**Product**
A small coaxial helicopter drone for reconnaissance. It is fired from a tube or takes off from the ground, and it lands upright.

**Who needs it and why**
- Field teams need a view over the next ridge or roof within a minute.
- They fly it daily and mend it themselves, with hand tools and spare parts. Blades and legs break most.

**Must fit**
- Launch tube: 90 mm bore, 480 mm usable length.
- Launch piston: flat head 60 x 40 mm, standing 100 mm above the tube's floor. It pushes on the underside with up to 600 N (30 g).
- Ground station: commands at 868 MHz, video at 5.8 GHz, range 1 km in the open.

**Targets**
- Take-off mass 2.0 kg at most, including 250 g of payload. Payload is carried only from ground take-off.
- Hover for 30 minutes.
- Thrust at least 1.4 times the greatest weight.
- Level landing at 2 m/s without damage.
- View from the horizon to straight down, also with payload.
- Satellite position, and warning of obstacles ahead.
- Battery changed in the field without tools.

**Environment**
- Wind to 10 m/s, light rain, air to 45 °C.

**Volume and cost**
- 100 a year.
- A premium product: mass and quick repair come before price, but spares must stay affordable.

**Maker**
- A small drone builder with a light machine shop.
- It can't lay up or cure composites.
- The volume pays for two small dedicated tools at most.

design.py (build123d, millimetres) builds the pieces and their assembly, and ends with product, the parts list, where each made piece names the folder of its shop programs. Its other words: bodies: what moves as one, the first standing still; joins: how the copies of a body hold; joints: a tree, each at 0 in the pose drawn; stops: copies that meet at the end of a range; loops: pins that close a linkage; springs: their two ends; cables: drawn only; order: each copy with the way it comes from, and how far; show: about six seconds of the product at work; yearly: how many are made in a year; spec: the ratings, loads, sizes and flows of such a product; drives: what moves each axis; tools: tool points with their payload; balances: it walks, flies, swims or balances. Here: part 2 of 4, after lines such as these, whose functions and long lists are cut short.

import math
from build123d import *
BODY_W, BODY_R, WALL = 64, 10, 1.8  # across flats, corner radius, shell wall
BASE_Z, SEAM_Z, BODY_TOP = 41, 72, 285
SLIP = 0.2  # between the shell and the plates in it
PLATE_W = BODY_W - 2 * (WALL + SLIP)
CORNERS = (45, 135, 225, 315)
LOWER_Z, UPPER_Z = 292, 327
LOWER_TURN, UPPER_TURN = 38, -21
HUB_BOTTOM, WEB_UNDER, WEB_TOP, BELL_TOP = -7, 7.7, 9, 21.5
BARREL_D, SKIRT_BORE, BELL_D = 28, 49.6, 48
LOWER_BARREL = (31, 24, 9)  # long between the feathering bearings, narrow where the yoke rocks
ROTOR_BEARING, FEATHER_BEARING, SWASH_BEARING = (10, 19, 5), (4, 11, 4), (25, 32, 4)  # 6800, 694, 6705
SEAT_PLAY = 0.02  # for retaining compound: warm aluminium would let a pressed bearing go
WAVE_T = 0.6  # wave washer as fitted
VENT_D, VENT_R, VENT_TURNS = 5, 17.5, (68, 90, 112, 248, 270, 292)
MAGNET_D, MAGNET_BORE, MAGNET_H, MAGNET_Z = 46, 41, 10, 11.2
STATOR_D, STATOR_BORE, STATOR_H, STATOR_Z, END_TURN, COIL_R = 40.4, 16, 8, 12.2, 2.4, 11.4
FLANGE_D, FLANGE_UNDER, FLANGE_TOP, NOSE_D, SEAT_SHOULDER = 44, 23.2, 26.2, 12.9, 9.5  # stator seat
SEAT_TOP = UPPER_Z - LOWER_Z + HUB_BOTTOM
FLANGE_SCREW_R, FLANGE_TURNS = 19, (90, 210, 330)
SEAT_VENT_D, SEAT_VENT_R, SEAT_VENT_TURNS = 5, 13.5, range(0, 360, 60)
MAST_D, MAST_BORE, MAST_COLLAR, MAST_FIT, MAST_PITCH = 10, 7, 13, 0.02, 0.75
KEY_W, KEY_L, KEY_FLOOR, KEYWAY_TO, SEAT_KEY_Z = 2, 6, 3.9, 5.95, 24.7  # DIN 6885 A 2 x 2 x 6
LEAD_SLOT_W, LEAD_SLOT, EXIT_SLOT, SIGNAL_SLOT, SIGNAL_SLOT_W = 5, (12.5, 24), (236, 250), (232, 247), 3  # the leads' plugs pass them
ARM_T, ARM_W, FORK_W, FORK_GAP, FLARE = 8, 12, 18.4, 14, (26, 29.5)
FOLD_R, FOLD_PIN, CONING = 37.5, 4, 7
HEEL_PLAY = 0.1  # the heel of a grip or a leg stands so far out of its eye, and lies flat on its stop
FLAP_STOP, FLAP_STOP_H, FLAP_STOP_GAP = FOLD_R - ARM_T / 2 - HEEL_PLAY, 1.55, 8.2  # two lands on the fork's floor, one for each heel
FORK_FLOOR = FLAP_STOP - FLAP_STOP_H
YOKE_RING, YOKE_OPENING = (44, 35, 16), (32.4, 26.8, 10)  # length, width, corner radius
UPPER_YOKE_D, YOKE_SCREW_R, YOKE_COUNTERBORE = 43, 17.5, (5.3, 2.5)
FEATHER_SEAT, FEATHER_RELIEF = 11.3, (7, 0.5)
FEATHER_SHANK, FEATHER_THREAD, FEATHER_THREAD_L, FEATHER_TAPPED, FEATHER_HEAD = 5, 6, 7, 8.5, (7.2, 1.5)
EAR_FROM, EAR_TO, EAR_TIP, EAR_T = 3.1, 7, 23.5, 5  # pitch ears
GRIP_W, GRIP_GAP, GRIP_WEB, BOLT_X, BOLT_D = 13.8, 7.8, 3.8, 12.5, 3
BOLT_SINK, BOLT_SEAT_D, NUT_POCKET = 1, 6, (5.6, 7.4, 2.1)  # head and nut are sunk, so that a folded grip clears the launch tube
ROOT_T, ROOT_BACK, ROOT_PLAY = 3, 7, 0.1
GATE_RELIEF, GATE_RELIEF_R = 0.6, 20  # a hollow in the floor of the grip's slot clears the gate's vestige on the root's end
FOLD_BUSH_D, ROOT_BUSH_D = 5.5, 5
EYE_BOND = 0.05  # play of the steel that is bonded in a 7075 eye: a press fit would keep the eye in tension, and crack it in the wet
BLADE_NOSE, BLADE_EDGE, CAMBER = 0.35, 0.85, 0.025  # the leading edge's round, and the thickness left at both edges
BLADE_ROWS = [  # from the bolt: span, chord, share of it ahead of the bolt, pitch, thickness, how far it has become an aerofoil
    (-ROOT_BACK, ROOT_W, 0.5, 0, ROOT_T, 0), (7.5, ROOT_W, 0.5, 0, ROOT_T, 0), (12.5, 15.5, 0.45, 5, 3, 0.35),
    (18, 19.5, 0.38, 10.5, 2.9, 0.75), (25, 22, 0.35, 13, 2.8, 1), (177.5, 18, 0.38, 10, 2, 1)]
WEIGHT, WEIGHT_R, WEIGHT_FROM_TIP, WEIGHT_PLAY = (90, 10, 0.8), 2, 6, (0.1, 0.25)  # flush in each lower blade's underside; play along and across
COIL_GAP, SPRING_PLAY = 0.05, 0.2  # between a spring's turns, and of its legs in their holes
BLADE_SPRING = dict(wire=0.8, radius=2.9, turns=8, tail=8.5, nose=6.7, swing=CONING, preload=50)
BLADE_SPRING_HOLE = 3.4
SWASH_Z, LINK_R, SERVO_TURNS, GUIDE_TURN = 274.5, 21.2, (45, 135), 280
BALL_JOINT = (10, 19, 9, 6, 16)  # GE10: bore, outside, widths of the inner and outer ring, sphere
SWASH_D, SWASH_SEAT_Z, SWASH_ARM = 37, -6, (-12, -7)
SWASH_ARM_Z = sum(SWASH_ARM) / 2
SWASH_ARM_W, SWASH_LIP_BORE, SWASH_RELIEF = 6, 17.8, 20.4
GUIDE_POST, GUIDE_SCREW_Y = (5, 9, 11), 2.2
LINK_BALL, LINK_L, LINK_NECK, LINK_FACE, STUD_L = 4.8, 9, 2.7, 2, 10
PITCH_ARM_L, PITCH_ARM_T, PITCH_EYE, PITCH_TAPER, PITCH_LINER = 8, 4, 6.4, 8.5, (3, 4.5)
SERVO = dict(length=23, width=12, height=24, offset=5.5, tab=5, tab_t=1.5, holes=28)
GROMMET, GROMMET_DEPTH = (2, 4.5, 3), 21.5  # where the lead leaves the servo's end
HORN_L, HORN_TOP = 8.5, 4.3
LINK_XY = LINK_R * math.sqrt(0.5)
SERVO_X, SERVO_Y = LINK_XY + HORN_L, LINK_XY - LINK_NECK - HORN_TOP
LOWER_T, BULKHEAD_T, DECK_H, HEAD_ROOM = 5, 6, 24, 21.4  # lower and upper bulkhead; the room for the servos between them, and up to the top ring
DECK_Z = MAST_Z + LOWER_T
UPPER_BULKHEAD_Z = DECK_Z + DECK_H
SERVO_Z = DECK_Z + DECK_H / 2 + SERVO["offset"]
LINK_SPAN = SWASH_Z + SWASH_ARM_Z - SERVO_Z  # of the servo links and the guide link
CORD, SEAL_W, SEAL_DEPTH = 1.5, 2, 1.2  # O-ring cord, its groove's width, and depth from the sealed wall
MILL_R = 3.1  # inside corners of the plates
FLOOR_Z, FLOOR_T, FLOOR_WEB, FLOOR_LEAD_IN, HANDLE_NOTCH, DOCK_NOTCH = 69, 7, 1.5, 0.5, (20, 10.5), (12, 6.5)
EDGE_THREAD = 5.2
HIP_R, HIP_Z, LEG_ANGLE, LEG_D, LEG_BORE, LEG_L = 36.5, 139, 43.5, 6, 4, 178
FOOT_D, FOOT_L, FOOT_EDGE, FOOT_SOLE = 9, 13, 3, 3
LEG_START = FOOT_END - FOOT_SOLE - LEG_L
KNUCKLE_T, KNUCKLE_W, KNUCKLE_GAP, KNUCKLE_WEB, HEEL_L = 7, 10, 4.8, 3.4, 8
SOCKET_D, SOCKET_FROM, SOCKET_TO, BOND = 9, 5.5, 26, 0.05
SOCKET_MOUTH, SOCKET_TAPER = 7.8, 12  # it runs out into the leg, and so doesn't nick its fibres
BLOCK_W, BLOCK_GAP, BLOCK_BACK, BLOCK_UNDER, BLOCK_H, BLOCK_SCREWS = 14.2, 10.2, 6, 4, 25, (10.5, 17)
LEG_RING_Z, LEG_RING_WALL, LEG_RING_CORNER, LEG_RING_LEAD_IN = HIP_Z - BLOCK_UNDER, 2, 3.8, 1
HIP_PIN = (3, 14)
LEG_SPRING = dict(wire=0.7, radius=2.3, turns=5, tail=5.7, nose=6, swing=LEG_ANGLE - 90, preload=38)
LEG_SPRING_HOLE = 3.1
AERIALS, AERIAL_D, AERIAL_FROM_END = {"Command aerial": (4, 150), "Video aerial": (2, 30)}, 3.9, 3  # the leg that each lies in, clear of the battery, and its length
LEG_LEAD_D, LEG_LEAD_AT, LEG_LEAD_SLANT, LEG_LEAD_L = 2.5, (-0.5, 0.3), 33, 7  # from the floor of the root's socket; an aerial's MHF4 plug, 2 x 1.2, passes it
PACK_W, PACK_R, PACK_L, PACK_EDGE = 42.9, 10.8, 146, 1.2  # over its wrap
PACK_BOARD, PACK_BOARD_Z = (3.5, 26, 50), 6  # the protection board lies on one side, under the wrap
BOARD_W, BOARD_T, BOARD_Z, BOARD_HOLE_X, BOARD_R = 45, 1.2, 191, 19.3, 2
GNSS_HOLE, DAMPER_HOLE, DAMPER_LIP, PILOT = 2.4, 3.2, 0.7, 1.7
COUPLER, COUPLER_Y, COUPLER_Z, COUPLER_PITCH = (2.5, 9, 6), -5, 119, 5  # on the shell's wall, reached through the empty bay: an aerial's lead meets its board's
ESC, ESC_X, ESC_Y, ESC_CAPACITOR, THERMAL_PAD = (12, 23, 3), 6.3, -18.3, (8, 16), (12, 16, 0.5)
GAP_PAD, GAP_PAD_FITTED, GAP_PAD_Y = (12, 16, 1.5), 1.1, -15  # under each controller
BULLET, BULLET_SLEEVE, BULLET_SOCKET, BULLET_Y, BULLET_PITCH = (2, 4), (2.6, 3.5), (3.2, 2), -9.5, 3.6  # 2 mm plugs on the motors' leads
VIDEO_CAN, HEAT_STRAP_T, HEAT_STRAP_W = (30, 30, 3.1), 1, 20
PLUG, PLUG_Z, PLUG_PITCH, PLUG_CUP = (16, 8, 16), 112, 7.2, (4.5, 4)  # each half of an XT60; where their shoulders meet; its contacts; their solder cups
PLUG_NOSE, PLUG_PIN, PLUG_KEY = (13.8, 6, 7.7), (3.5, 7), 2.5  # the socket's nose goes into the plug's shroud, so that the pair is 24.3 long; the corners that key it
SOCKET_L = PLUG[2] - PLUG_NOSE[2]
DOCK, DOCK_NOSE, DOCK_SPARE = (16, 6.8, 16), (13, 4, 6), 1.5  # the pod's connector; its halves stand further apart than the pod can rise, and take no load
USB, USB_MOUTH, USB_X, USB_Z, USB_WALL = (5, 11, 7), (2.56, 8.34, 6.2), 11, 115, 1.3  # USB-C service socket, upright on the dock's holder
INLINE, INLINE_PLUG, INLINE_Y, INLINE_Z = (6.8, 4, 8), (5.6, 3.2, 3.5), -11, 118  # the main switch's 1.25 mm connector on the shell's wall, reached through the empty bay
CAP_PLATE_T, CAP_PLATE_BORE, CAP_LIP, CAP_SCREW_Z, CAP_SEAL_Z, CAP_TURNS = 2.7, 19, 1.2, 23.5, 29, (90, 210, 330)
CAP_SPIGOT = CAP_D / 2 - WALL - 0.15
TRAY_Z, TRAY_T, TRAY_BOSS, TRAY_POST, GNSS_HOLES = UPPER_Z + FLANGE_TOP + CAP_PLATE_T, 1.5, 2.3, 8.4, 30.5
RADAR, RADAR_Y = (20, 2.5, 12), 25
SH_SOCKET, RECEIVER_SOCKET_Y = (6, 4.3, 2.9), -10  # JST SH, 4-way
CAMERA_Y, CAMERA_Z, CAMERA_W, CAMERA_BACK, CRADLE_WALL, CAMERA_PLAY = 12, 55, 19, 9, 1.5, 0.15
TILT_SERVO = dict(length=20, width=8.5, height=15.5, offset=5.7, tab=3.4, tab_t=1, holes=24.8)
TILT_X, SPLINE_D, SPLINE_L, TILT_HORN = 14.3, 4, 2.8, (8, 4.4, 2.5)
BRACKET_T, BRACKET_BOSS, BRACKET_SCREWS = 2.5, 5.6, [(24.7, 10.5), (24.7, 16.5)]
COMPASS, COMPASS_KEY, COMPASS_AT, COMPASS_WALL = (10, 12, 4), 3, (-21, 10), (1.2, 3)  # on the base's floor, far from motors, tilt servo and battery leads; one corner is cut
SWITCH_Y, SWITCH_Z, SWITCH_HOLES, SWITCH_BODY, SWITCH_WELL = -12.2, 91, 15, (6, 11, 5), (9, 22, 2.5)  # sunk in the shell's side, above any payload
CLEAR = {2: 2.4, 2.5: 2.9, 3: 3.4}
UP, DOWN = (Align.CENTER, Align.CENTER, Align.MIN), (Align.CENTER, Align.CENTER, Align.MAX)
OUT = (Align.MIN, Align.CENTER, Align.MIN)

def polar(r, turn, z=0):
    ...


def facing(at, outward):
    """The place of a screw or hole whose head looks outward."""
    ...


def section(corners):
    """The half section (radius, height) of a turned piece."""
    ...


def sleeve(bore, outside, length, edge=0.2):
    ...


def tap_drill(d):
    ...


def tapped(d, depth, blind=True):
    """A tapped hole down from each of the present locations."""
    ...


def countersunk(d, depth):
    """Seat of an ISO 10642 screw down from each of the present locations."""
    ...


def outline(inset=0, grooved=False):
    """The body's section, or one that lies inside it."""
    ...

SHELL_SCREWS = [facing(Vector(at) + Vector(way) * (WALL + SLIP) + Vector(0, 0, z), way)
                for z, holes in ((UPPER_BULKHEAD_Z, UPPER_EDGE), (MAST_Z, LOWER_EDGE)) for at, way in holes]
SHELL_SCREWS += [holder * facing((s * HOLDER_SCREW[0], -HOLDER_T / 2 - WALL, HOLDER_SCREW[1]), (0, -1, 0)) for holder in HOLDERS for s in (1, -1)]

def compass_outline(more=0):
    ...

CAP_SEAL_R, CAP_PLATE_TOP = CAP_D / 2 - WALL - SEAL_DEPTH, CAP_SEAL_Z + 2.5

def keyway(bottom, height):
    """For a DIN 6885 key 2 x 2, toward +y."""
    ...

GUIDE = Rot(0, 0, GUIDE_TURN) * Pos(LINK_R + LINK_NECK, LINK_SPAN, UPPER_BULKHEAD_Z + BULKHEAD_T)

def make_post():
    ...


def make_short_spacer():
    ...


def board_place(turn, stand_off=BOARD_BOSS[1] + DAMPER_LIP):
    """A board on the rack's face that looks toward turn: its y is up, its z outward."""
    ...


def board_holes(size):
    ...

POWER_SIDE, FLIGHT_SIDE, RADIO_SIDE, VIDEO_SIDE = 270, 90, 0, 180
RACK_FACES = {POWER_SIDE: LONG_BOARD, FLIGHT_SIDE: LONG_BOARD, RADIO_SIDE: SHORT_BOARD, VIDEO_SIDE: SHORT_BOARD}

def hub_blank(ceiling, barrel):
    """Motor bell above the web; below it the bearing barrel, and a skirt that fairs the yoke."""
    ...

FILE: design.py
def make_lower_hub():
    barrel = RectangleRounded(*LOWER_BARREL)
    with BuildPart() as hub:
        add(hub_blank(WEB_UNDER, barrel))
        with Locations(*[facing((s * FEATHER_SEAT, 0, 0), (s, 0, 0)) for s in (1, -1)]):  # seats of the 694 bearings
            Cylinder((FEATHER_BEARING[1] + SEAT_PLAY) / 2, FEATHER_BEARING[2] + 1, align=UP, mode=Mode.SUBTRACT)
            Cylinder(FEATHER_RELIEF[0] / 2, FEATHER_RELIEF[1], align=DOWN, mode=Mode.SUBTRACT)
    return hub.part


def make_upper_hub():
    barrel = Circle(BARREL_D / 2)
    with BuildPart() as hub:
        add(hub_blank(ARM_T / 2, barrel))
        with Locations(*[polar(YOKE_SCREW_R, t, WEB_TOP) for t in CORNERS]):
            tapped(2.5, WEB_TOP - ARM_T / 2, blind=False)
    return hub.part


STATOR_SEAT_SECTION = [
    (MAST_D / 2, WEB_TOP, 0.3), (NOSE_D / 2, WEB_TOP), (NOSE_D / 2, WEB_TOP + 0.8), (STATOR_BORE / 2 - 0.02, WEB_TOP + 0.8, 0.5),
    (STATOR_BORE / 2 - 0.02, STATOR_Z + STATOR_H), (SEAT_SHOULDER, STATOR_Z + STATOR_H), (SEAT_SHOULDER, FLANGE_UNDER), (FLANGE_D / 2, FLANGE_UNDER, 0.3),
    (FLANGE_D / 2, FLANGE_TOP, 0.3), (NOSE_D / 2, FLANGE_TOP), (NOSE_D / 2, SEAT_TOP), (MAST_D / 2, SEAT_TOP)]
SEAT_SLOT = (16, FLANGE_TOP + 0.6)  # open through the flange: the leads are fed into the mast from above


def make_stator_seat():
    """Keyed to the mast and clamped between the bearings' inner rings"""
    with BuildPart() as seat:
        revolve(section(STATOR_SEAT_SECTION), Axis.Z)
        keyway(WEB_TOP, SEAT_TOP - WEB_TOP)
        with BuildSketch(Plane.XZ), Locations((0, sum(SEAT_SLOT) / 2)):
            SlotOverall(SEAT_SLOT[1] - SEAT_SLOT[0], LEAD_SLOT_W, 90)
        extrude(amount=FLANGE_D / 2, mode=Mode.SUBTRACT)
        with Locations((0, 0, FLANGE_TOP)):
            with Locations(*[polar(FLANGE_SCREW_R, t) for t in FLANGE_TURNS]):
                tapped(2.5, FLANGE_TOP - FLANGE_UNDER, blind=False)
            with PolarLocations(SEAT_VENT_R, len(SEAT_VENT_TURNS)):
                Hole(SEAT_VENT_D / 2)
    return seat.part


def coil_width(spring):
    return spring["turns"] * (spring["wire"] + COIL_GAP)


def spring_bore(spring):
    return round(spring["wire"] + SPRING_PLAY, 2)


def spring_hole(spring, end):
    """Where a torsion spring's leg (end -1 or 1) bears in its hole: across, and above the pin."""
    return end * coil_width(spring) / 2, spring["radius"] - SPRING_PLAY / 2


HINGE_THREAD, CHEEK_T = 3, (FORK_W - FORK_GAP) / 2


def yoke_blank(ring, opening):
    """A ring with two forked arms. The blades open against the lands in the forks; the blow bends a blade, and puts 200 N on them."""
    tip = FOLD_R + ARM_T / 2
    half = [(0, ARM_W / 2), (FLARE[0], ARM_W / 2), (FLARE[1], FORK_W / 2), (tip, FORK_W / 2)]
    with BuildPart() as yoke:
        with BuildSketch() as plan:
            add(ring)
            for s in (1, -1):
                Polygon(*[(s * x, -s * y) for x, y in half], *[(s * x, s * y) for x, y in half[::-1]], align=None)
            fillet([v for v in plan.vertices() if abs(abs(v.Y) - ARM_W / 2) < 0.01 and abs(v.X) > 1], MILL_R + 0.4)
            add(opening, mode=Mode.SUBTRACT)
        extrude(amount=ARM_T / 2, both=True)
        for turn in (0, 180):
            with Locations(Rot(0, 0, turn)):
                with Locations((FORK_FLOOR, 0, -ARM_T / 2)):
                    Box(tip, FLAP_STOP_GAP, ARM_T, align=OUT, mode=Mode.SUBTRACT)
                with Locations((FLAP_STOP, 0, -ARM_T / 2)):
                    Box(tip, FORK_GAP, ARM_T, align=OUT, mode=Mode.SUBTRACT)
                with Locations(facing((FOLD_R, FORK_W / 2, 0), (0, 1, 0))):  # the hinge screw's shoulder passes one cheek and seats on the other
                    CounterBoreHole(HINGE_THREAD / 2, FOLD_PIN / 2, CHEEK_T + 1, FORK_W)
                with Locations(facing((FORK_FLOOR, *spring_hole(BLADE_SPRING, -1)), (1, 0, 0))):
                    Hole(spring_bore(BLADE_SPRING) / 2, BLADE_SPRING_HOLE)
        fillet([e for e in yoke.edges().filter_by(Axis.Y) if abs(e.center().X) > tip - 0.01], ARM_T / 2 - 0.5)
    return yoke.part


def make_feathering_yoke():
    ring, opening = RectangleRounded(*YOKE_RING), RectangleRounded(*YOKE_OPENING)
    with BuildPart() as yoke:
        add(yoke_blank(ring, opening))
        with BuildSketch() as ears:
            add(ring)
            with PolarLocations(0, 2), Locations((EAR_FROM, 0)):
                Rectangle(EAR_TO - EAR_FROM, EAR_TIP, align=Align.MIN)
            fillet([v for v in ears.vertices() if v.X * v.Y > 0 and abs(v.X) < EAR_TO + 0.01 and abs(v.Y) < EAR_TIP - 1], 1.5)
            fillet([v for v in ears.vertices() if abs(v.Y) > EAR_TIP - 0.01 and abs(v.X) > EAR_TO - 0.01], 1)
            add(opening, mode=Mode.SUBTRACT)
        extrude(amount=EAR_T / 2, both=True)
        for turn in (0, 180):
            with Locations(Rot(0, 0, turn)):
                with Locations(facing((EAR_FROM, LINK_R, 0), (-1, 0, 0))):
                    tapped(2, EAR_TO - EAR_FROM, blind=False)
                with Locations(facing((FORK_FLOOR, 0, 0), (1, 0, 0))):
                    tapped(FEATHER_THREAD, FEATHER_TAPPED, blind=False)
                    Hole(FEATHER_SHANK / 2, FORK_FLOOR - YOKE_OPENING[0] / 2 + 1)
    return yoke.part


def make_upper_yoke():
    ring, opening = Circle(UPPER_YOKE_D / 2), Circle((BARREL_D + 0.05) / 2)
    with BuildPart() as yoke:
        add(yoke_blank(ring, opening))
        with Locations(*[facing(polar(YOKE_SCREW_R, t, -ARM_T / 2), (0, 0, -1)) for t in CORNERS]):
            CounterBoreHole(CLEAR[2.5] / 2, YOKE_COUNTERBORE[0] / 2, YOKE_COUNTERBORE[1], ARM_T)
        with Locations(*[polar(VENT_R, t) for t in VENT_TURNS]):
            Hole(VENT_D / 2)
    return yoke.part


FEATHER_PIN_L, FEATHER_NECK = FORK_FLOOR - FEATHER_SEAT - FEATHER_BEARING[2], (4.7, 1.5)  # from its shoulder to its head; the relief at each end of the thread
FEATHER_THREAD_FROM = FEATHER_PIN_L - FEATHER_THREAD_L
FEATHER_PIN_SECTION = [
    (0, 0.1 - FEATHER_BEARING[2]), (FEATHER_BEARING[0] / 2 - 0.005, 0.1 - FEATHER_BEARING[2], 0.3), (FEATHER_BEARING[0] / 2 - 0.005, 0), (FEATHER_SHANK / 2 - 0.01, 0, 0.1),
    (FEATHER_SHANK / 2 - 0.01, FEATHER_THREAD_FROM - FEATHER_NECK[1]), (FEATHER_NECK[0] / 2, FEATHER_THREAD_FROM - FEATHER_NECK[1]), (FEATHER_NECK[0] / 2, FEATHER_THREAD_FROM),
    (FEATHER_THREAD / 2, FEATHER_THREAD_FROM, 0.55), (FEATHER_THREAD / 2, FEATHER_PIN_L - FEATHER_NECK[1]), (FEATHER_NECK[0] / 2, FEATHER_PIN_L - FEATHER_NECK[1]),
    (FEATHER_NECK[0] / 2, FEATHER_PIN_L), (FEATHER_HEAD[0] / 2, FEATHER_PIN_L), (FEATHER_HEAD[0] / 2, FEATHER_PIN_L + FEATHER_HEAD[1], 0.2), (0, FEATHER_PIN_L + FEATHER_HEAD[1])]
DRIVER_SLOT = (1, 1)


def make_feathering_pin():
    """M6, with a journal for a 694 bearing. Its plain shank takes the bending; its head seats on the fork's floor, and so the two centre the yoke"""
    with BuildPart() as pin:
        revolve(section(FEATHER_PIN_SECTION), Axis.Z)
        with Locations((0, 0, FEATHER_PIN_L + FEATHER_HEAD[1])):
            Box(FEATHER_HEAD[0] + 1, *DRIVER_SLOT, align=DOWN, mode=Mode.SUBTRACT)
    return pin.part


HINGE_HEAD, HINGE_L, HINGE_SHANK, HEAD_PLAY = (6, 1.8), 23.5, FOLD_PIN - 0.02, 0.1
HINGE_SHOULDER = FORK_W - CHEEK_T + HEAD_PLAY
HINGE_SCREW_SECTION = [(0, -HINGE_L), (HINGE_THREAD / 2, -HINGE_L, 0.3), (HINGE_THREAD / 2, -HINGE_SHOULDER), (HINGE_SHANK / 2, -HINGE_SHOULDER, 0.1),
                       (HINGE_SHANK / 2, 0), (HINGE_HEAD[0] / 2, 0), (HINGE_HEAD[0] / 2, HINGE_HEAD[1], 0.3), (0, HINGE_HEAD[1])]


def make_hinge_screw():
    """Shoulder screw, M3, hardened and ground. The nut clamps one cheek against the shoulder, so that it can't turn, and the fork isn't pinched."""
    with BuildPart() as screw:
        revolve(section(HINGE_SCREW_SECTION), Axis.Z)
        with Locations((0, 0, HINGE_HEAD[1])):
            Box(HINGE_HEAD[0] + 1, *DRIVER_SLOT, align=DOWN, mode=Mode.SUBTRACT)
    return screw.part


def knuckle(radius, heel, heel_length, length):
    """Side view of a hinge's eye with its arm along +x; the heel's face looks along 180 + heel degrees, and stops it."""
    foot, rise = Vector(polar(radius + HEEL_PLAY, 180 + heel)), Vector(polar(1, 90 + heel))
    tangent = Vector(polar(radius, 180 + heel + math.degrees(math.acos(radius / (radius + HEEL_PLAY)))))
    tip = foot + rise * min(heel_length, (radius - foot.Y) / rise.Y)
    with BuildSketch(Plane.XZ) as side:
        with BuildLine():
            RadiusArc(tangent, (0, -radius), -radius)
            Polyline((0, -radius), (length, -radius), (length, radius), *([(tip.X, radius)] if tip.Y < radius - 0.01 else []), tip, foot, tangent)
        make_face()
    return side.sketch


ROOT_FLOOR, ROOT_SLOT = BOLT_X - ROOT_BACK - ROOT_PLAY, ROOT_T + ROOT_PLAY


def make_blade_grip():
    r = ARM_T / 2
    with BuildPart() as grip:
        extrude(knuckle(r, -CONING, r, BOLT_X + GRIP_W / 2), GRIP_W / 2, both=True)
        with BuildSketch():
            with Locations((BOLT_X, 0)):
                Circle(GRIP_W / 2)
                Rectangle(2 * BOLT_X, GRIP_W, align=(Align.MAX, Align.CENTER))
                Circle(BOLT_D / 2 + 0.05, mode=Mode.SUBTRACT)
            with Locations((GRIP_WEB, 0)):  # the spring lies between the ears
                Rectangle(BOLT_X, GRIP_GAP, align=(Align.MAX, Align.CENTER), mode=Mode.SUBTRACT)
        extrude(amount=r, both=True, mode=Mode.INTERSECT)
        with Locations((ROOT_FLOOR, 0, -ROOT_SLOT / 2)):
            Box(2 * BOLT_X, GRIP_W, ROOT_SLOT, align=OUT, mode=Mode.SUBTRACT)
        with Locations((ROOT_FLOOR - GATE_RELIEF + GATE_RELIEF_R, 0, 0)):
            Cylinder(GATE_RELIEF_R, ROOT_SLOT, mode=Mode.SUBTRACT)
        with Locations(facing((BOLT_X, 0, -r), (0, 0, -1))):
            Hole(BOLT_SEAT_D / 2, BOLT_SINK)
        with BuildSketch(Plane.XY.offset(r)), Locations((BOLT_X, 0)):
            RectangleRounded(*NUT_POCKET)
        extrude(amount=-BOLT_SINK, mode=Mode.SUBTRACT)
        with Locations(Rot(90, 0, 0)):
            Hole((FOLD_BUSH_D + EYE_BOND) / 2)
        with Locations(facing((GRIP_WEB, *spring_hole(BLADE_SPRING, 1)), (-1, 0, 0))):
            Hole(spring_bore(BLADE_SPRING) / 2, BLADE_SPRING_HOLE)
    return grip.part


ROOT_BUSH_SECTION = sleeve(BOLT_D + 0.1, ROOT_BUSH_D, ROOT_T, 0.1)


def make_root_bush():
    """Spreads the bolt's pull over the blade's root"""
    with BuildPart() as bush:
        revolve(section(ROOT_BUSH_SECTION), Axis.Z)
    return bush.part


def blade_lines(row, hand):
    """Upper and lower line of a blade section, from the leading edge back."""
    span, chord, ahead, pitch, thickness, foil = row
    upper, lower = [], []
    for k in range(11):
        f = (1 - math.cos(k * math.pi / 10)) / 2
        bulge = 2.6 * math.sqrt(f) * (1 - f)
        half = (1 - foil) * thickness / 2 + foil * (BLADE_EDGE + (thickness - BLADE_EDGE) * bulge) / 2
        y = (ahead - f) * chord * math.cos(math.radians(pitch))
        z = y * math.tan(math.radians(pitch)) + foil * CAMBER * chord * (4 * f * (1 - f) - 0.8)
        upper.append(Vector(span, hand * y, z + half))
        lower.append(Vector(span, hand * y, z - half))
    return upper, lower

def blade(hand):
    sections = []
    for row in BLADE_ROWS:
        upper, lower = blade_lines(row, hand)
        steps, nose = list(range(len(upper))), (upper[0] + lower[0]) / 2 + (0, hand * BLADE_NOSE, 0)
        sections.append(Face(Wire([Edge.make_spline(upper, parameters=steps), Edge.make_line(upper[-1], lower[-1]),
                                   Edge.make_spline(lower[::-1], parameters=steps), Edge.make_three_point_arc(lower[0], nose, upper[0])])))
    with BuildPart() as part:
        loft(sections, ruled=True)
        Hole(ROOT_BUSH_D / 2 + BOND)
    return part.part


def make_upper_blade():
    return blade(1)


def weight_plane():
    """Under a lower blade's weight: it lies on the underside, about a third of the chord behind the leading edge."""
    inner, tip = BLADE_ROWS[-2:]
    span = tip[0] - WEIGHT_FROM_TIP - WEIGHT[0] / 2
    share = (span - inner[0]) / (tip[0] - inner[0])
    roots, tips = blade_lines(inner, -1)[1], blade_lines(tip, -1)[1]
    front, middle, back = [roots[k] + (tips[k] - roots[k]) * share for k in (2, 4, 6)]
    along = Vector(tip[0] - inner[0], 0, (inner[4] - tip[4]) / 2)
    return Plane(middle, x_dir=along, z_dir=along.cross(back - front))


def weight_pocket():
    """Its walls lie along the mould's pull."""
    with BuildPart() as pocket:
        with BuildSketch(weight_plane().offset(WEIGHT[2])):
            RectangleRounded(WEIGHT[0] + 2 * WEIGHT_PLAY[0], WEIGHT[1] + 2 * WEIGHT_PLAY[1], WEIGHT_R)
        extrude(amount=2 * WEIGHT[2], dir=(0, 0, -1))
    return pocket.part


def make_lower_blade():
    with BuildPart() as part:
        add(blade(-1))
        add(weight_pocket(), mode=Mode.SUBTRACT)
    return part.part


def make_blade_weight():
    """It nearly doubles a lower blade's inertia, so that full cyclic flaps it to 6 degrees and leaves 17 mm between the rotors' tips; 6 mm in a wind of 10 m/s,
    or against a body rate of 2 rad/s. It is bonded, and the pocket's end stands behind it"""
    with BuildPart() as weight:
        with BuildSketch():
            RectangleRounded(*WEIGHT[:2], WEIGHT_R)
        extrude(amount=WEIGHT[2])
    return weight.part


def spring_path(wire, radius, turns, tail, nose, swing, preload):
    """Centre line of a torsion spring about y: the tail comes in level over the pin, the nose leaves at swing degrees above level."""
    wrap, width = 360 * turns - swing, turns * (wire + COIL_GAP)
    steps = round(wrap / 40)
    coil = [Vector(radius * math.sin(a := math.radians(wrap * k / steps)), width * (k / steps - 0.5), radius * math.cos(a)) for k in range(steps + 1)]
    way = Vector(math.cos(math.radians(swing)), 0, math.sin(math.radians(swing)))
    return [coil[0] - Vector(tail * k / 4, 0, 0) for k in (4, 3, 2, 1)] + coil + [coil[-1] + way * (nose * k / 4) for k in (1, 2, 3, 4)]


def torsion_spring(sizes):
    line, count = Edge.make_spline(spring_path(**sizes)), 2 * sizes["turns"]
    with BuildPart() as spring:
        with BuildSketch(Plane(line @ 0, z_dir=line % 0)):
            Circle(sizes["wire"] / 2)
        sweep(path=Wire([line.trim(k / count, (k + 1) / count) for k in range(count)]))
    return spring.part


def make_blade_spring():
    return torsion_spring(BLADE_SPRING)


# ---------------------------------------------------------------- swashplate

SWASH_ARM_TURNS = (*SERVO_TURNS, GUIDE_TURN)
SWASH_SHOULDER, SWASH_TOP = SWASH_BEARING[0] / 2 + 1, BALL_JOINT[3] / 2
SWASH_JOURNAL, SWASH_SOCKET = (SWASH_BEARING[0] - SEAT_PLAY) / 2, (BALL_JOINT[1] + SEAT_PLAY) / 2
SWASH_FIXED_SECTION = [
    (SWASH_RELIEF / 2, SWASH_ARM[0]), (SWASH_D / 2 + 0.5, SWASH_ARM[0]), (SWASH_D / 2 + 0.5, SWASH_ARM[1]), (SWASH_SHOULDER, SWASH_ARM[1]),
    (SWASH_SHOULDER, SWASH_SEAT_Z), (SWASH_JOURNAL, SWASH_SEAT_Z), (SWASH_JOURNAL, SWASH_TOP, 0.3), (SWASH_SOCKET, SWASH_TOP, 0.3),
    (SWASH_SOCKET, -SWASH_TOP), (SWASH_LIP_BORE / 2, -SWASH_TOP), (SWASH_LIP_BORE / 2, SWASH_ARM[1]), (SWASH_RELIEF / 2, SWASH_ARM[1])]


def make_swash_fixed_ring():
    """Seats for a GE10 inside and a 6705 outside; arms for the two servo links and the guide link"""
    with BuildPart() as ring:
        revolve(section(SWASH_FIXED_SECTION), Axis.Z)
        with BuildSketch() as plan:
            Circle(SWASH_SHOULDER + 0.5)
            with Locations(*[Rot(0, 0, turn) for turn in SWASH_ARM_TURNS]):
                Rectangle(SWASH_D / 2, SWASH_ARM_W, align=(Align.MIN, Align.CENTER))
            fillet([v for v in plan.vertices() if Vector(v.X, v.Y).length < SWASH_SHOULDER + 1 and abs(v.Y) > 1], MILL_R)
        extrude(amount=-SWASH_ARM[0], both=True, mode=Mode.INTERSECT)
        with Locations(*[facing(polar(SWASH_D / 2, t, SWASH_ARM_Z), polar(1, t)) for t in SWASH_ARM_TURNS]):
            tapped(2, EDGE_THREAD)
    return ring.part


SWASH_RING_BORE, SWASH_RING_SEAT, SWASH_RING_TOP = 28.4, (SWASH_BEARING[1] + SEAT_PLAY) / 2, 2.5
SWASH_RING_SECTION = [
    (SWASH_RING_SEAT, SWASH_SEAT_Z, 0.3), (SWASH_D / 2, SWASH_SEAT_Z, 0.3), (SWASH_D / 2, SWASH_RING_TOP, 0.3), (SWASH_RING_BORE / 2, SWASH_RING_TOP),
    (SWASH_RING_BORE / 2, SWASH_SEAT_Z + SWASH_BEARING[2]), (SWASH_RING_SEAT, SWASH_SEAT_Z + SWASH_BEARING[2])]


def make_swash_turning_ring():
    """Sits on the 6705 and carries the two pitch links' balls"""
    with BuildPart() as ring:
        revolve(section(SWASH_RING_SECTION), Axis.Z)
        with Locations(*[facing((0, s * SWASH_D / 2, 0), (0, s, 0)) for s in (1, -1)]):
            tapped(2, (SWASH_D - SWASH_RING_BORE) / 2 + 0.2, blind=False)
    return ring.part


GUIDE_HOLES = [((0, 0, SWASH_Z + SWASH_ARM_Z - UPPER_BULKHEAD_Z - BULKHEAD_T), (-1, 0, 0)), *[((GUIDE_POST[0] / 2, s * GUIDE_SCREW_Y, 0), (0, 0, -1)) for s in (1, -1)]]


def make_guide_post():
    """Anchors the link that keeps the fixed ring from turning"""
    with BuildPart() as post:
        Box(*GUIDE_POST, align=OUT)
        chamfer(post.edges().filter_by(Axis.X).group_by(Axis.Z)[-1], 2)
        with Locations(facing(*GUIDE_HOLES[0])):
            tapped(2, GUIDE_POST[0], blind=False)
        with Locations(*[facing(*hole) for hole in GUIDE_HOLES[1:]]):
            tapped(2, EDGE_THREAD)
    return post.part


PITCH_THREAD = 5.2


def make_pitch_arm():
    """Hinged to the yoke only, so that it also drives the swashplate's ring round"""
    y, z, _ = polar(PITCH_EYE / 2, -PITCH_TAPER)
    foot = y - (PITCH_ARM_L + z) * math.tan(math.radians(PITCH_TAPER))
    with BuildPart() as arm:
        with BuildSketch(Plane.YZ):
            Circle(PITCH_EYE / 2)
            Polygon((-y, z), (-foot, -PITCH_ARM_L), (foot, -PITCH_ARM_L), (y, z), align=None)
            Circle(PITCH_LINER[1] / 2, mode=Mode.SUBTRACT)
        extrude(amount=PITCH_ARM_T / 2, both=True)
        with Locations(facing((0, 0, -PITCH_ARM_L), (0, 0, -1))):
            tapped(2, PITCH_THREAD, blind=False)
            Hole(tap_drill(2) / 2, PITCH_ARM_L)
    return arm.part


BUSH_L, BUSH_BORE, BUSH_COLLAR, BUSH_JOURNAL = EAR_FROM + PITCH_ARM_T / 2 + 0.05, 2.1, 4, PITCH_LINER[0] - 0.04
BUSH_STEP = BUSH_L - PITCH_ARM_T - 0.1
PITCH_BUSH_SECTION = [(BUSH_BORE / 2, 0), (BUSH_COLLAR / 2, 0), (BUSH_COLLAR / 2, BUSH_STEP), (BUSH_JOURNAL / 2, BUSH_STEP), (BUSH_JOURNAL / 2, BUSH_L, 0.1),
                      (BUSH_BORE / 2, BUSH_L)]


def make_pitch_bush():
    with BuildPart() as bush:
        revolve(section(PITCH_BUSH_SECTION), Axis.Z)
    return bush.part


# ---------------------------------------------------------------- legs

BLOCK_FLOOR = KNUCKLE_T / 2 + HEEL_PLAY


def make_leg_ring():
    """Joins the four leg blocks round the battery"""
    corner = HIP_R - BLOCK_BACK
    with BuildPart() as ring:
        with BuildSketch():
            Rectangle(PLATE_W, PLATE_W)
            Rectangle(2 * corner, 2 * corner, 45, mode=Mode.INTERSECT)
        extrude(amount=BLOCK_H)
        with BuildSketch() as bore:
            Rectangle(PLATE_W - 2 * LEG_RING_WALL, PLATE_W - 2 * LEG_RING_WALL)
            Rectangle(2 * (corner - LEG_RING_CORNER), 2 * (corner - LEG_RING_CORNER), 45, mode=Mode.INTERSECT)
            fillet(bore.vertices(), 6.5)
        extrude(amount=BLOCK_H, mode=Mode.SUBTRACT)
        chamfer(ring.faces().sort_by(Axis.Z)[0].inner_wires()[0].edges(), LEG_RING_LEAD_IN)  # for the battery
        with Locations(*[facing(polar(corner, t, BLOCK_UNDER + z), polar(1, t)) for t in CORNERS for z in BLOCK_SCREWS]):
            tapped(2.5, LEG_RING_CORNER, blind=False)
    return ring.part


def make_leg_block():
    """A channel with the hinge pin across it; its floor stops the leg"""
    with BuildPart() as block:
        with Locations((-BLOCK_BACK, 0, -BLOCK_UNDER)):
            Box(BLOCK_BACK + KNUCKLE_T / 2, BLOCK_W, BLOCK_H, align=OUT)
        with Locations((-BLOCK_FLOOR, 0, -BLOCK_UNDER)):
            Box(10, BLOCK_GAP, BLOCK_H, align=OUT, mode=Mode.SUBTRACT)
        with Locations(Rot(90, 0, 0)):
            Hole((HIP_PIN[0] + EYE_BOND) / 2)
        with Locations(*[facing((-BLOCK_FLOOR, 0, z), (1, 0, 0)) for z in BLOCK_SCREWS]):
            Hole(CLEAR[2.5] / 2)
        with Locations(facing((-BLOCK_FLOOR, *spring_hole(LEG_SPRING, -1)), (1, 0, 0))):
            Hole(spring_bore(LEG_SPRING) / 2, BLOCK_BACK)
    return block.part


HIP_BORE = HIP_PIN[0] + 0.05
LEG_LEAD = Pos(LEG_START, *LEG_LEAD_AT) * Rot(0, LEG_LEAD_SLANT - 90, 0)  # its z looks out of the root


def make_leg_root():
    """The leg lies along +x."""
    with BuildPart() as root:
        extrude(knuckle(KNUCKLE_T / 2, 90 - LEG_ANGLE, HEEL_L, SOCKET_FROM), KNUCKLE_W / 2, both=True)
        with Locations(facing((SOCKET_TO, 0, 0), (1, 0, 0))):
            Cone(SOCKET_D / 2, SOCKET_MOUTH / 2, SOCKET_TAPER, align=DOWN)
            with Locations((0, 0, -SOCKET_TAPER)):
                Cylinder(SOCKET_D / 2, SOCKET_TO - SOCKET_TAPER - SOCKET_FROM, align=DOWN)
            CounterSinkHole(LEG_D / 2 + BOND, LEG_D / 2 + BOND + 0.2, SOCKET_TO - LEG_START, 90)
        with Locations((KNUCKLE_WEB, 0, 0)):  # the spring lies between the ears
            Box(20, KNUCKLE_GAP, KNUCKLE_T, align=(Align.MAX, Align.CENTER, Align.CENTER), mode=Mode.SUBTRACT)
        with Locations(Rot(90, 0, 0)):
            Hole(HIP_BORE / 2)
        with Locations(facing((KNUCKLE_WEB, *spring_hole(LEG_SPRING, 1)), (-1, 0, 0))):
            Hole(spring_bore(LEG_SPRING) / 2, LEG_SPRING_HOLE)
        with Locations(LEG_LEAD * Pos(0, 0, LEG_LEAD_L)):
            Hole(LEG_LEAD_D / 2, LEG_LEAD_L + 1)
    return root.part


def make_leg():
    """Pultruded glass-fibre tube, a stock size: it is the landing gear's spring, and radio passes it."""
    with BuildPart() as leg:
        Cylinder(LEG_D / 2, LEG_L, align=UP)
        Hole(LEG_BORE / 2)
    return leg.part


def make_foot():
    """A hard skid: in a drifting landing it slides, where rubber would grip and fold the leg; its sliding also damps the leg."""
    with BuildPart() as foot:
        Cylinder(FOOT_D / 2, FOOT_L, align=UP)
        fillet(foot.faces().sort_by(Axis.Z)[0].edges(), FOOT_EDGE)
        with Locations((0, 0, FOOT_L)):
            CounterSinkHole((LEG_D + SLIP) / 2, LEG_D / 2 + 0.4, FOOT_L - FOOT_SOLE, 90)
        Hole(1)  # drains the leg
    return foot.part


def make_leg_spring():
    return torsion_spring(LEG_SPRING)


# ---------------------------------------------------------------- camera

def make_camera_bracket():
    """Hangs the tilt servo under the floor bulkhead; its origin is on the servo's shaft"""
    s, top = TILT_SERVO, FLOOR_Z - CAMERA_Z
    with BuildPart() as bracket:
        with Locations((0, -s["offset"], -s["width"] / 2 - 2)):
            Box(s["tab"], s["holes"] + 5, top + s["width"] / 2 + 2, align=OUT)
        with Locations((0, sum(y for x, y in BRACKET_SCREWS) / 2 - CAMERA_Y, top - BRACKET_T)):
            Box(13.5, 11.6, BRACKET_T, align=OUT)
        with Locations((0, -s["offset"], -s["width"] / 2 - 0.15)):
            Box(s["tab"], s["length"] + 0.3, s["width"] + 0.3, align=OUT, mode=Mode.SUBTRACT)
        with Locations(*[facing((s["tab"], -s["offset"] + k * s["holes"] / 2, 0), (1, 0, 0)) for k in (1, -1)]):
            Cylinder(2.2, BRACKET_BOSS, align=DOWN)
            Hole(PILOT / 2, BRACKET_BOSS)
        with Locations(*[(x - TILT_X, y - CAMERA_Y, top) for x, y in BRACKET_SCREWS]):
            Hole(CLEAR[2.5] / 2, BRACKET_T)
    return bracket.part


def make_camera_cradle():
    """Holds a 19 x 19 camera; the servo's horn lies in its slot"""
    inner, boss = CAMERA_W / 2 + CAMERA_PLAY, TILT_X - 0.6
    with BuildPart() as cradle:
        with BuildSketch(Plane.YZ):
            Circle(5)
            Rectangle(CAMERA_BACK + CRADLE_WALL, 10, align=(Align.MAX, Align.CENTER))
        extrude(amount=inner + CRADLE_WALL, both=True)
        with Locations((0, -CAMERA_BACK, 0)):
            Box(2 * inner, 20, 12, align=(Align.CENTER, Align.MIN, Align.CENTER), mode=Mode.SUBTRACT)
        with Locations(facing((boss, 0, 0), (1, 0, 0))):
            Cylinder(TILT_HORN[0] / 2, boss - inner, align=DOWN)
        with Locations((TILT_X - SPLINE_L, 0, 0)):
            Box(SPLINE_L, TILT_HORN[0], TILT_HORN[1] + 2 * SLIP, align=(Align.MIN, Align.CENTER, Align.CENTER), mode=Mode.SUBTRACT)
        with Locations(facing((inner, 0, 0), (-1, 0, 0))):
            countersunk(2, 3)
        with Locations(facing((-inner, 0, 0), (1, 0, 0))):
            Hole(CLEAR[2] / 2, CRADLE_WALL)
    return cradle.part


# ---------------------------------------------------------------- bought parts

def screw(d, length, head, socket):
    with BuildPart() as part:
        revolve(section([(0, -length), (d / 2, -length, 0.11 * d), *head, (0, head[-1][1])]), Axis.Z)
        with BuildSketch(Plane.XY.offset(head[-1][1])):
            RegularPolygon(socket / 2, 6, major_radius=False)
        extrude(amount=-0.4 * d, mode=Mode.SUBTRACT)
    return part.part


def cap_screw(d, length):
    r = {2: 1.9, 2.5: 2.25, 3: 2.75}[d]
    return screw(d, length, [(d / 2, 0), (r, 0), (r, d, 0.08 * d)], d - 0.5)


def button_screw(d, length):
    r, h = {2.5: (2.35, 1.4), 3: (2.85, 1.65)}[d]
    return screw(d, length, [(d / 2, 0), (r, 0), (r, 0.15 * h), (0.91 * r, 0.4 * h), (0.7 * r, 0.75 * h), (0.45 * r, h)], d - 1)


def flat_screw(d, length):
    return screw(d, length, [(d / 2, -0.62 * d), (1.12 * d, 0)], 1.3)


def tapping_screw(length):
    with BuildPart() as part:
        revolve(section([(0, -length), (0.2, -length), (1.1, 1.76 - length), (1.1, 0), (2.1, 0), (2.1, 1.06), (1.4, 1.83), (0, 1.83)]), Axis.Z)
        with Locations((0, 0, 1.83)), PolarLocations(0, 2, 0, 180):
            Box(2.2, 0.5, 1, align=DOWN, mode=Mode.SUBTRACT)
    return part.part


def nut(d, flats, height):
    with BuildPart() as part:
        with BuildSketch():
            RegularPolygon(flats / 2, 6, major_radius=False)
        extrude(amount=height)
        revolve(section(sleeve(d, flats * 1.16, height, 0.08 * flats)[1:3] + [(d / 2, height), (d / 2, 0)]), Axis.Z, mode=Mode.INTERSECT)
    return part.part


def lock_nut(d, flats, height, collar):
    with BuildPart() as part:
        add(nut(d, flats, height))
        revolve(section([(d / 2, height), (0.47 * flats, height), (0.4 * flats, height + collar), (d / 2, height + collar)]), Axis.Z)
    return part.part


def make_insert():
    with BuildPart() as insert:
        Cylinder(1.5, 4, align=DOWN)
        Hole(1)
    return insert.part


def dowel(d, length):
    with BuildPart() as part:
        Cylinder(d / 2, length, align=UP)
        chamfer(part.edges().filter_by(GeomType.CIRCLE), 0.1 * d)
    return part.part


def stud():
    with BuildPart() as part:
        Cylinder(1, STUD_L, align=DOWN)
    return part.part


def inner_ring(bore, outside, width):
    r = (bore + 0.32 * (outside - bore)) / 2
    with BuildPart() as ring:
        revolve(section([(bore / 2, 0, 0.1), (r, 0), (r, width), (bore / 2, width, 0.1)]), Axis.Z)
    return ring.part


def outer_ring(bore, outside, width):
    """With its shields."""
    r, lip = (bore + 0.32 * (outside - bore)) / 2 + 0.04, (bore + 0.72 * (outside - bore)) / 2
    with BuildPart() as ring:
        revolve(section([(r, 0.3), (lip, 0.3), (lip, 0), (outside / 2, 0, 0.1), (outside / 2, width, 0.1), (lip, width), (lip, width - 0.3), (r, width - 0.3)]), Axis.Z)
    return ring.part


def make_fold_bush():
    """One in each of the grip's ears: the blade flaps on them under its full pull, 28 MPa at 5200 rpm."""
    with BuildPart() as bush:
        revolve(section(sleeve(FOLD_PIN + 0.02, FOLD_BUSH_D, (GRIP_W - GRIP_GAP) / 2, 0.15)), Axis.Z)
    return bush.part


def make_pitch_liner():
    """The pitch arm rocks on it once a turn; its ends take the side load, so that no aluminium rubs."""
    with BuildPart() as liner:
        revolve(section(sleeve(PITCH_LINER[0], PITCH_LINER[1] + 0.04, PITCH_ARM_T, 0.1)), Axis.Z)
    return liner.part


def make_wave_washer():
    """Drawn as the flat ring that it fills when fitted"""
    with BuildPart() as washer:
        Cylinder(9.4, WAVE_T, align=UP)
        Hole(7.5)
    return washer.part


def make_swash_ball():
    with BuildPart() as ball:
        Sphere(BALL_JOINT[4] / 2)
        Box(20, 20, BALL_JOINT[2], mode=Mode.INTERSECT)
        Hole(BALL_JOINT[0] / 2)
    return ball.part


def make_swash_socket():
    with BuildPart() as socket:
        Cylinder(BALL_JOINT[1] / 2, BALL_JOINT[3])
        chamfer(socket.edges().filter_by(GeomType.CIRCLE), 0.2)
        Sphere(BALL_JOINT[4] / 2 + 0.03, mode=Mode.SUBTRACT)
    return socket.part


def make_link_end():
    """The eye lies round z, the shank along +x."""
    with BuildPart() as end:
        Cylinder(3.5, 2.6)
        with Locations(facing((LINK_L, 0, 0), (1, 0, 0))):
            Cylinder(1.8, LINK_L - 4.5, align=DOWN)
            with Locations((0, 0, 4.5 - LINK_L)):
                Cone(1.2, 1.8, 1.6, align=DOWN)
            Hole(1, 5.3)
        Sphere(LINK_BALL / 2 + 0.03, mode=Mode.SUBTRACT)
    return end.part


def make_link_ball():
    with BuildPart() as ball:
        Sphere(LINK_BALL / 2)
        Box(6, 6, 2 * LINK_FACE, mode=Mode.INTERSECT)
        Cylinder(1.5, LINK_NECK, align=DOWN)
        Hole(1.025)
    return ball.part


def make_key():
    with BuildPart() as key:
        with BuildSketch(Plane.XZ):
            SlotOverall(KEY_L, KEY_W, 90)
        extrude(amount=-KEY_W)
    return key.part


def make_stator():
    """Eighteen wound teeth."""
    with BuildPart() as stator:
        with BuildSketch():
            Circle(STATOR_D / 2)
            Circle(STATOR_D / 2 - 1, mode=Mode.SUBTRACT)
            with PolarLocations(STATOR_D / 2, 18, 10):
                Rectangle(3, 1.4, mode=Mode.SUBTRACT)
            with PolarLocations(15, 18):
                Rectangle(9.4, 1.8)
            Circle(11)
            Circle(STATOR_BORE / 2, mode=Mode.SUBTRACT)
        extrude(amount=STATOR_H)
        with BuildSketch(*[Plane(polar(COIL_R, t, STATOR_H / 2), x_dir=(0, 0, 1), z_dir=polar(1, t)) for t in range(0, 360, 20)]):
            SlotOverall(STATOR_H + 2 * END_TURN, 3.8)
        extrude(amount=7.4)
    return stator.part


def make_magnet_ring():
    """Steel ring with twenty-four magnets."""
    with BuildPart() as ring:
        Cylinder(MAGNET_D / 2, MAGNET_H, align=UP)
        Hole(MAGNET_BORE / 2)
        with PolarLocations(MAGNET_BORE / 2 - 0.5, 24):
            Box(1.9, 1, MAGNET_H, align=OUT, mode=Mode.SUBTRACT)
    return ring.part


def servo_case(length, width, height, offset, tab, tab_t, holes):
    """The shaft comes out of the top face at the origin."""
    with BuildPart() as case:
        with Locations((offset, 0, 0)):
            Box(length, width, height, align=DOWN)
            fillet(case.edges().filter_by(Axis.Z), 1)
            with Locations((0, 0, -tab)):
                Box(holes + 4, width, tab_t, align=DOWN)
                with GridLocations(holes, 0, 2, 1):
                    Hole(1.15, tab_t)
        Hole(SPLINE_D / 2 + 0.03, 5)
    return case.part


def make_servo():
    with BuildPart() as servo:
        add(servo_case(**SERVO))
        with Locations((SERVO["offset"] - SERVO["length"] / 2, 0, -GROMMET_DEPTH)):
            Box(*GROMMET, align=(Align.MAX, Align.CENTER, Align.CENTER))
    return servo.part


def make_servo_horn():
    with BuildPart() as horn:
        with BuildSketch(Plane.XY.offset(HORN_TOP)):
            Circle(3.5)
            SlotCenterPoint((HORN_L / 2, 0), (HORN_L, 0), 5)
        extrude(amount=-3)
        with Locations((0, 0, HORN_TOP)):
            Cylinder(3, HORN_TOP - 0.05, align=DOWN)
            Cylinder(SPLINE_D / 2, HORN_TOP + 4.9, align=DOWN)
            with Locations((HORN_L, 0, 0)):
                Hole(1)
    return horn.part


def make_tilt_shaft():
    """With the servo's own horn, cut short."""
    with BuildPart() as shaft:
        with BuildSketch(Plane.XY.offset(SPLINE_L)):
            SlotOverall(*TILT_HORN[:2])
        extrude(amount=-TILT_HORN[2])
        with Locations((0, 0, SPLINE_L)):
            Cylinder(SPLINE_D / 2, SPLINE_L + 4.95, align=DOWN)
            Hole(1, 4.5)
    return shaft.part


def make_camera():
    """It looks along +y."""
    with BuildPart() as camera:
        with Locations((0, -CAMERA_BACK, 0)):
            Box(CAMERA_W, 12, CAMERA_W, align=(Align.CENTER, Align.MIN, Align.CENTER))
        fillet(camera.edges().filter_by(Axis.Y), 2)
        with Locations(facing((0, 11.5, 0), (0, 1, 0))):
            Cylinder(5, 9, align=DOWN)
            Hole(3.5, 0.5)
        with Locations(*[facing((s * CAMERA_W / 2, 0, 0), (s, 0, 0)) for s in (1, -1)]):
            Hole(1, 4)
    return camera.part


def make_battery():
    """Two tiers of four 21700 cells between end plates, in a shrunk wrap."""
    with BuildPart() as pack:
        with BuildSketch():
            RectangleRounded(PACK_W, PACK_W, PACK_R)
        extrude(amount=PACK_L)
        chamfer(pack.faces().sort_by(Axis.Z)[-1].edges(), PACK_EDGE)
        with Locations((0, 0, PACK_BOARD_Z)):
            Box(PACK_W / 2 + PACK_BOARD[0], *PACK_BOARD[1:], align=OUT)
        chamfer(pack.faces().sort_by(Axis.X)[-1].edges(), 1.5)
    return pack.part


def xt60_outline(length, width):
    with BuildSketch() as plan:
        Rectangle(length, width)
        chamfer(plan.vertices().group_by(Axis.X)[0], PLUG_KEY * width / PLUG[1])
    return plan.sketch


def make_power_plug():
    """The half whose pins stand sunk in a shroud; it is dead until the battery is on it."""
    with BuildPart() as plug:
        extrude(xt60_outline(*PLUG[:2]), PLUG[2])
        extrude(xt60_outline(PLUG_NOSE[0] + SLIP, PLUG_NOSE[1] + SLIP), PLUG_NOSE[2] + SLIP, mode=Mode.SUBTRACT)
        with Locations((0, 0, PLUG_NOSE[2] + SLIP)), GridLocations(PLUG_PITCH, 0, 2, 1):
            Cylinder(PLUG_PIN[0] / 2 + 0.02, PLUG_PIN[1], align=DOWN)  # over their spring leaves
        with Locations((0, 0, PLUG[2])), GridLocations(PLUG_PITCH, 0, 2, 1):
            Cylinder(PLUG_CUP[0] / 2, PLUG_CUP[1], align=UP)
    return plug.part


def make_battery_socket():
    """Its shoulder lies on z = 0, with the nose above."""
    with BuildPart() as socket:
        extrude(xt60_outline(*PLUG[:2]), -SOCKET_L)
        extrude(xt60_outline(*PLUG_NOSE[:2]), PLUG_NOSE[2])
        chamfer(socket.faces().sort_by(Axis.Z)[-1].edges(), 0.4)
        with Locations((0, 0, PLUG_NOSE[2])), GridLocations(PLUG_PITCH, 0, 2, 1):
            Cylinder(PLUG_PIN[0] / 2, PLUG_NOSE[2], align=DOWN, mode=Mode.SUBTRACT)
        with Locations((0, 0, -SOCKET_L)), GridLocations(PLUG_PITCH, 0, 2, 1):
            Cylinder(PLUG_CUP[0] / 2, PLUG_CUP[1], align=DOWN)
    return socket.part


def make_dock_socket():
    with BuildPart() as socket:
        Box(*DOCK, align=UP)
        Box(*[size + SLIP for size in DOCK_NOSE], align=UP, mode=Mode.SUBTRACT)
    return socket.part


def make_dock_plug():
    with BuildPart() as plug:
        Box(*DOCK, align=DOWN)
        Box(*DOCK_NOSE, align=UP)
        chamfer(plug.faces().sort_by(Axis.Z)[-1].edges(), 1)
    return plug.part


def make_usb_socket():
    with BuildPart() as socket:
        Box(*USB, align=DOWN)
        with BuildSketch():
            SlotOverall(USB_MOUTH[1], USB_MOUTH[0], 90)
        extrude(amount=-USB_MOUTH[2], mode=Mode.SUBTRACT)
    return socket.part


def make_inline_socket():
    with BuildPart() as socket:
        Box(*INLINE, align=DOWN)
        Box(*INLINE_PLUG, align=DOWN, mode=Mode.SUBTRACT)
    return socket.part


def make_inline_plug():
    with BuildPart() as plug:
        with Locations((0, 0, 1.5)):
            Box(INLINE_PLUG[0] + 0.04, INLINE_PLUG[1] + 0.04, INLINE_PLUG[2] + 1.5, align=DOWN)  # over its friction ribs
    return plug.part


def module(length, width, thickness, can, holes=(), hole=DAMPER_HOLE):
    """A bought circuit board with its screening can or aerial."""
    with BuildPart() as part:
        with BuildSketch():
            RectangleRounded(length, width, 1.5)
            for place in holes:
                with Locations(place):
                    Circle(hole / 2, mode=Mode.SUBTRACT)
        extrude(amount=thickness)
        with Locations((0, 0, thickness)):
            Box(*can, align=UP)
    return part.part


def make_receiver():
    with BuildPart() as receiver:
        add(module(36, 36, BOARD_T, (25, 25, 4), GNSS_SCREWS, GNSS_HOLE))
        with Locations((0, RECEIVER_SOCKET_Y, 0)):
            Box(*SH_SOCKET, align=(Align.CENTER, Align.MAX, Align.MAX))
    return receiver.part


def make_radar():
    with BuildPart() as radar:
        add(module(RADAR[0], RADAR[2], 1.5, (8, 8, 1)))
        Box(SH_SOCKET[0], SH_SOCKET[2], SH_SOCKET[1], align=DOWN)
    return radar.part


def make_compass():
    with BuildPart() as compass:
        extrude(compass_outline(), COMPASS[2])
    return compass.part


def make_motor_controller():
    """With its own capacitor, and a socket for each phase."""
    with BuildPart() as controller:
        with BuildSketch():
            RectangleRounded(*ESC[:2], 1.5)
        extrude(amount=ESC[2])
        with Locations(facing((0, ESC[1] / 2, ESC[2] + ESC_CAPACITOR[0] / 2 - 0.2), (0, 1, 0))):
            Cylinder(ESC_CAPACITOR[0] / 2, ESC_CAPACITOR[1], align=DOWN)
        with Locations((0, BULLET_Y, ESC[2] + BULLET_SOCKET[1])), GridLocations(BULLET_PITCH, 0, 3, 1):
            Cylinder(BULLET_SOCKET[0] / 2, BULLET_SOCKET[1], align=DOWN)
            Hole(BULLET[0] / 2, BULLET[1] + 0.3)
    return controller.part


def make_motor_plug():
    with BuildPart() as plug:
        Cylinder(BULLET[0] / 2 + 0.02, BULLET[1], align=DOWN)  # over its spring leaves
        Cylinder(BULLET_SLEEVE[0] / 2, BULLET_SLEEVE[1], align=UP)
    return plug.part


def make_thermal_pad():
    with BuildPart() as pad:
        Box(*THERMAL_PAD, align=UP)
    return pad.part


def make_gap_pad():
    with BuildPart() as pad:
        Box(*GAP_PAD, align=UP)
    return pad.part


def aerial(name):
    with BuildPart() as part:
        Cylinder(AERIAL_D / 2, AERIALS[name][1], align=UP)
    return part.part


def make_aerial_coupler():
    with BuildPart() as coupler:
        Box(*COUPLER, align=(Align.MAX, Align.CENTER, Align.MAX))
    return coupler.part


def make_damper():
    with BuildPart() as damper:
        top = BOARD_T + DAMPER_LIP
        revolve(section([(1.1, -DAMPER_LIP), (2.4, -DAMPER_LIP), (2.4, 0), (DAMPER_HOLE / 2, 0), (DAMPER_HOLE / 2, BOARD_T), (2.4, BOARD_T), (2.4, top), (1.1, top)]), Axis.Z)
    return damper.part


def make_switch():
    """Its flange lies on z = 0, the slider below; drawn in one piece, without its 3 mm of travel"""
    with BuildPart() as switch:
        Box(SWITCH_BODY[0], SWITCH_HOLES + 4.5, 2.5, align=UP)
        Box(*SWITCH_BODY, align=UP)
        with Locations((0, 1.5, 0)):
            Box(3, 3, WALL + 2, align=DOWN)
        with GridLocations(0, SWITCH_HOLES, 1, 2):
            Hole(1)
    return switch.part


def make_cap_seal():
    with BuildPart() as ring:
        Torus(CAP_SEAL_R + CORD / 2, CORD / 2)
    return ring.part

def make_top_seal():
    """An O-ring, stretched by 3% round the top ring's groove."""
    inset = WALL + SEAL_DEPTH - CORD / 2
    with BuildPart() as ring:
        with BuildSketch(Plane.XZ), Locations((BODY_W / 2 - inset, 0)):
            Circle(CORD / 2)
        sweep(path=outline(inset).wire())
    return ring.part


# ---------------------------------------------------------------- places

def height(z):
    return Pos(0, 0, z)


STAGES = [height(LOWER_Z), height(UPPER_Z)]
LOWER, UPPER = STAGES[0] * Rot(0, 0, LOWER_TURN), STAGES[1] * Rot(0, 0, UPPER_TURN)
ROTORS = [LOWER, UPPER]
ARMS = [rotor * Rot(0, 0, turn) for rotor in ROTORS for turn in (0, 180)]
FOLDS = [arm * Pos(FOLD_R, 0, 0) for arm in ARMS]
GRIPS = [fold * Rot(0, -CONING, 0) for fold in FOLDS]
BOLTS = [grip * Pos(BOLT_X, 0, 0) for grip in GRIPS]
BEARINGS = [stage * height(z) for stage in STAGES for z in (HUB_BOTTOM, WEB_TOP - ROTOR_BEARING[2])]
FEATHERS = [arm * facing((FEATHER_SEAT, 0, 0), (1, 0, 0)) for arm in ARMS[:2]]
PITCH_ARMS = [arm * Pos(0, LINK_R, 0) for arm in ARMS[:2]]
SWASH = height(SWASH_Z)
SIDES = (1, -1)
SERVOS = [Plane((s * SERVO_X, SERVO_Y, SERVO_Z), x_dir=(0, 0, -1), z_dir=(0, 1, 0)).location for s in SIDES]
HORNS = [Plane((s * SERVO_X, SERVO_Y, SERVO_Z), x_dir=(-s, 0, 0), z_dir=(0, 1, 0)).location for s in SIDES]
LINK_ENDS = [  # two each: on the horns, on the fixed ring, on the turning ring, on the guide link
    *[Plane((s * LINK_XY, LINK_XY, SERVO_Z), x_dir=(0, 0, 1), z_dir=(0, 1, 0)).location for s in SIDES],
    *[Plane(polar(LINK_R, t, SWASH_Z + SWASH_ARM_Z), x_dir=(0, 0, -1), z_dir=polar(1, t)).location for t in SERVO_TURNS],
    *[Plane(polar(LINK_R, LOWER_TURN + t, SWASH_Z), x_dir=(0, 0, 1), z_dir=polar(1, LOWER_TURN + t)).location for t in (90, 270)],
    Plane(polar(LINK_R, GUIDE_TURN, SWASH_Z + SWASH_ARM_Z), x_dir=polar(1, GUIDE_TURN + 90), z_dir=polar(1, GUIDE_TURN)).location,
    GUIDE * Plane(Vector(GUIDE_HOLES[0][0]) - Vector(LINK_NECK, 0, 0), x_dir=(0, -1, 0), z_dir=(-1, 0, 0)).location]
IN_LINK = facing(((LINK_SPAN + STUD_L) / 2, 0, 0), (1, 0, 0))
STUDS = [LINK_ENDS[0] * IN_LINK, LINK_ENDS[1] * IN_LINK, *[arm * height(4.5 - PITCH_ARM_L) for arm in PITCH_ARMS], LINK_ENDS[6] * IN_LINK]
HIPS = [Rot(0, 0, turn) * Pos(HIP_R, 0, HIP_Z) for turn in CORNERS]
LEGS = [hip * Rot(0, 90 - LEG_ANGLE, 0) for hip in HIPS]
CAMERA = Pos(0, CAMERA_Y, CAMERA_Z)
TILT = Plane((TILT_X, CAMERA_Y, CAMERA_Z), x_dir=(0, -1, 0), z_dir=(-1, 0, 0)).location
INLINE_PLACE = Rot(0, 0, 90) * Pos(INLINE_Y, BODY_W / 2 - WALL - INLINE[1] / 2, INLINE_Z)
COUPLERS = [Rot(0, 0, turn) * Pos(BODY_W / 2 - WALL, COUPLER_Y, COUPLER_Z) for turn in (RADIO_SIDE, VIDEO_SIDE)]
ESCS = [Pos(s * ESC_X, ESC_Y, DECK_Z + GAP_PAD_FITTED) for s in SIDES]
BULLETS = [esc * Pos(k * BULLET_PITCH, BULLET_Y, ESC[2] + BULLET_SOCKET[1]) for esc in ESCS for k in (-1, 0, 1)]
VIDEO_FACE = board_place(VIDEO_SIDE) * height(BOARD_T + VIDEO_CAN[2])
RADAR_BACK = Plane((0, RADAR_Y, TRAY_Z + TRAY_T + RADAR[2] / 2), x_dir=(1, 0, 0), z_dir=(0, 1, 0)).location
COMPASS_PLACE = Pos(*COMPASS_AT, BASE_Z + WALL)
AERIAL_PLACES = {name: LEGS[n - 1] * facing((LEG_START + LEG_L - AERIAL_FROM_END, 0, 0), (-1, 0, 0)) for name, (n, length) in AERIALS.items()}
GNSS_SCREWS = [(x, y) for x in (-GNSS_HOLES / 2, GNSS_HOLES / 2) for y in (-GNSS_HOLES / 2, GNSS_HOLES / 2)]
BOARD_MOUNTS = [board_place(turn) * Pos(x, y) for turn, size in RACK_FACES.items() for x, y in board_holes(size)]
INSERTS = [*[place * height(-WALL) for place in SHELL_SCREWS[-4:]],  # four in the holders, three in the cap plate
           *[STAGES[1] * facing(polar(CAP_SPIGOT, t, CAP_SCREW_Z), polar(1, t)) for t in CAP_TURNS]]
FLIPPED = Rot(180, 0, 0)

if __name__ == "__main__":
    post, short_spacer, key, seat, stator, magnets = make_post(), make_short_spacer(), make_key(), make_stator_seat(), make_stator(), make_magnet_ring()
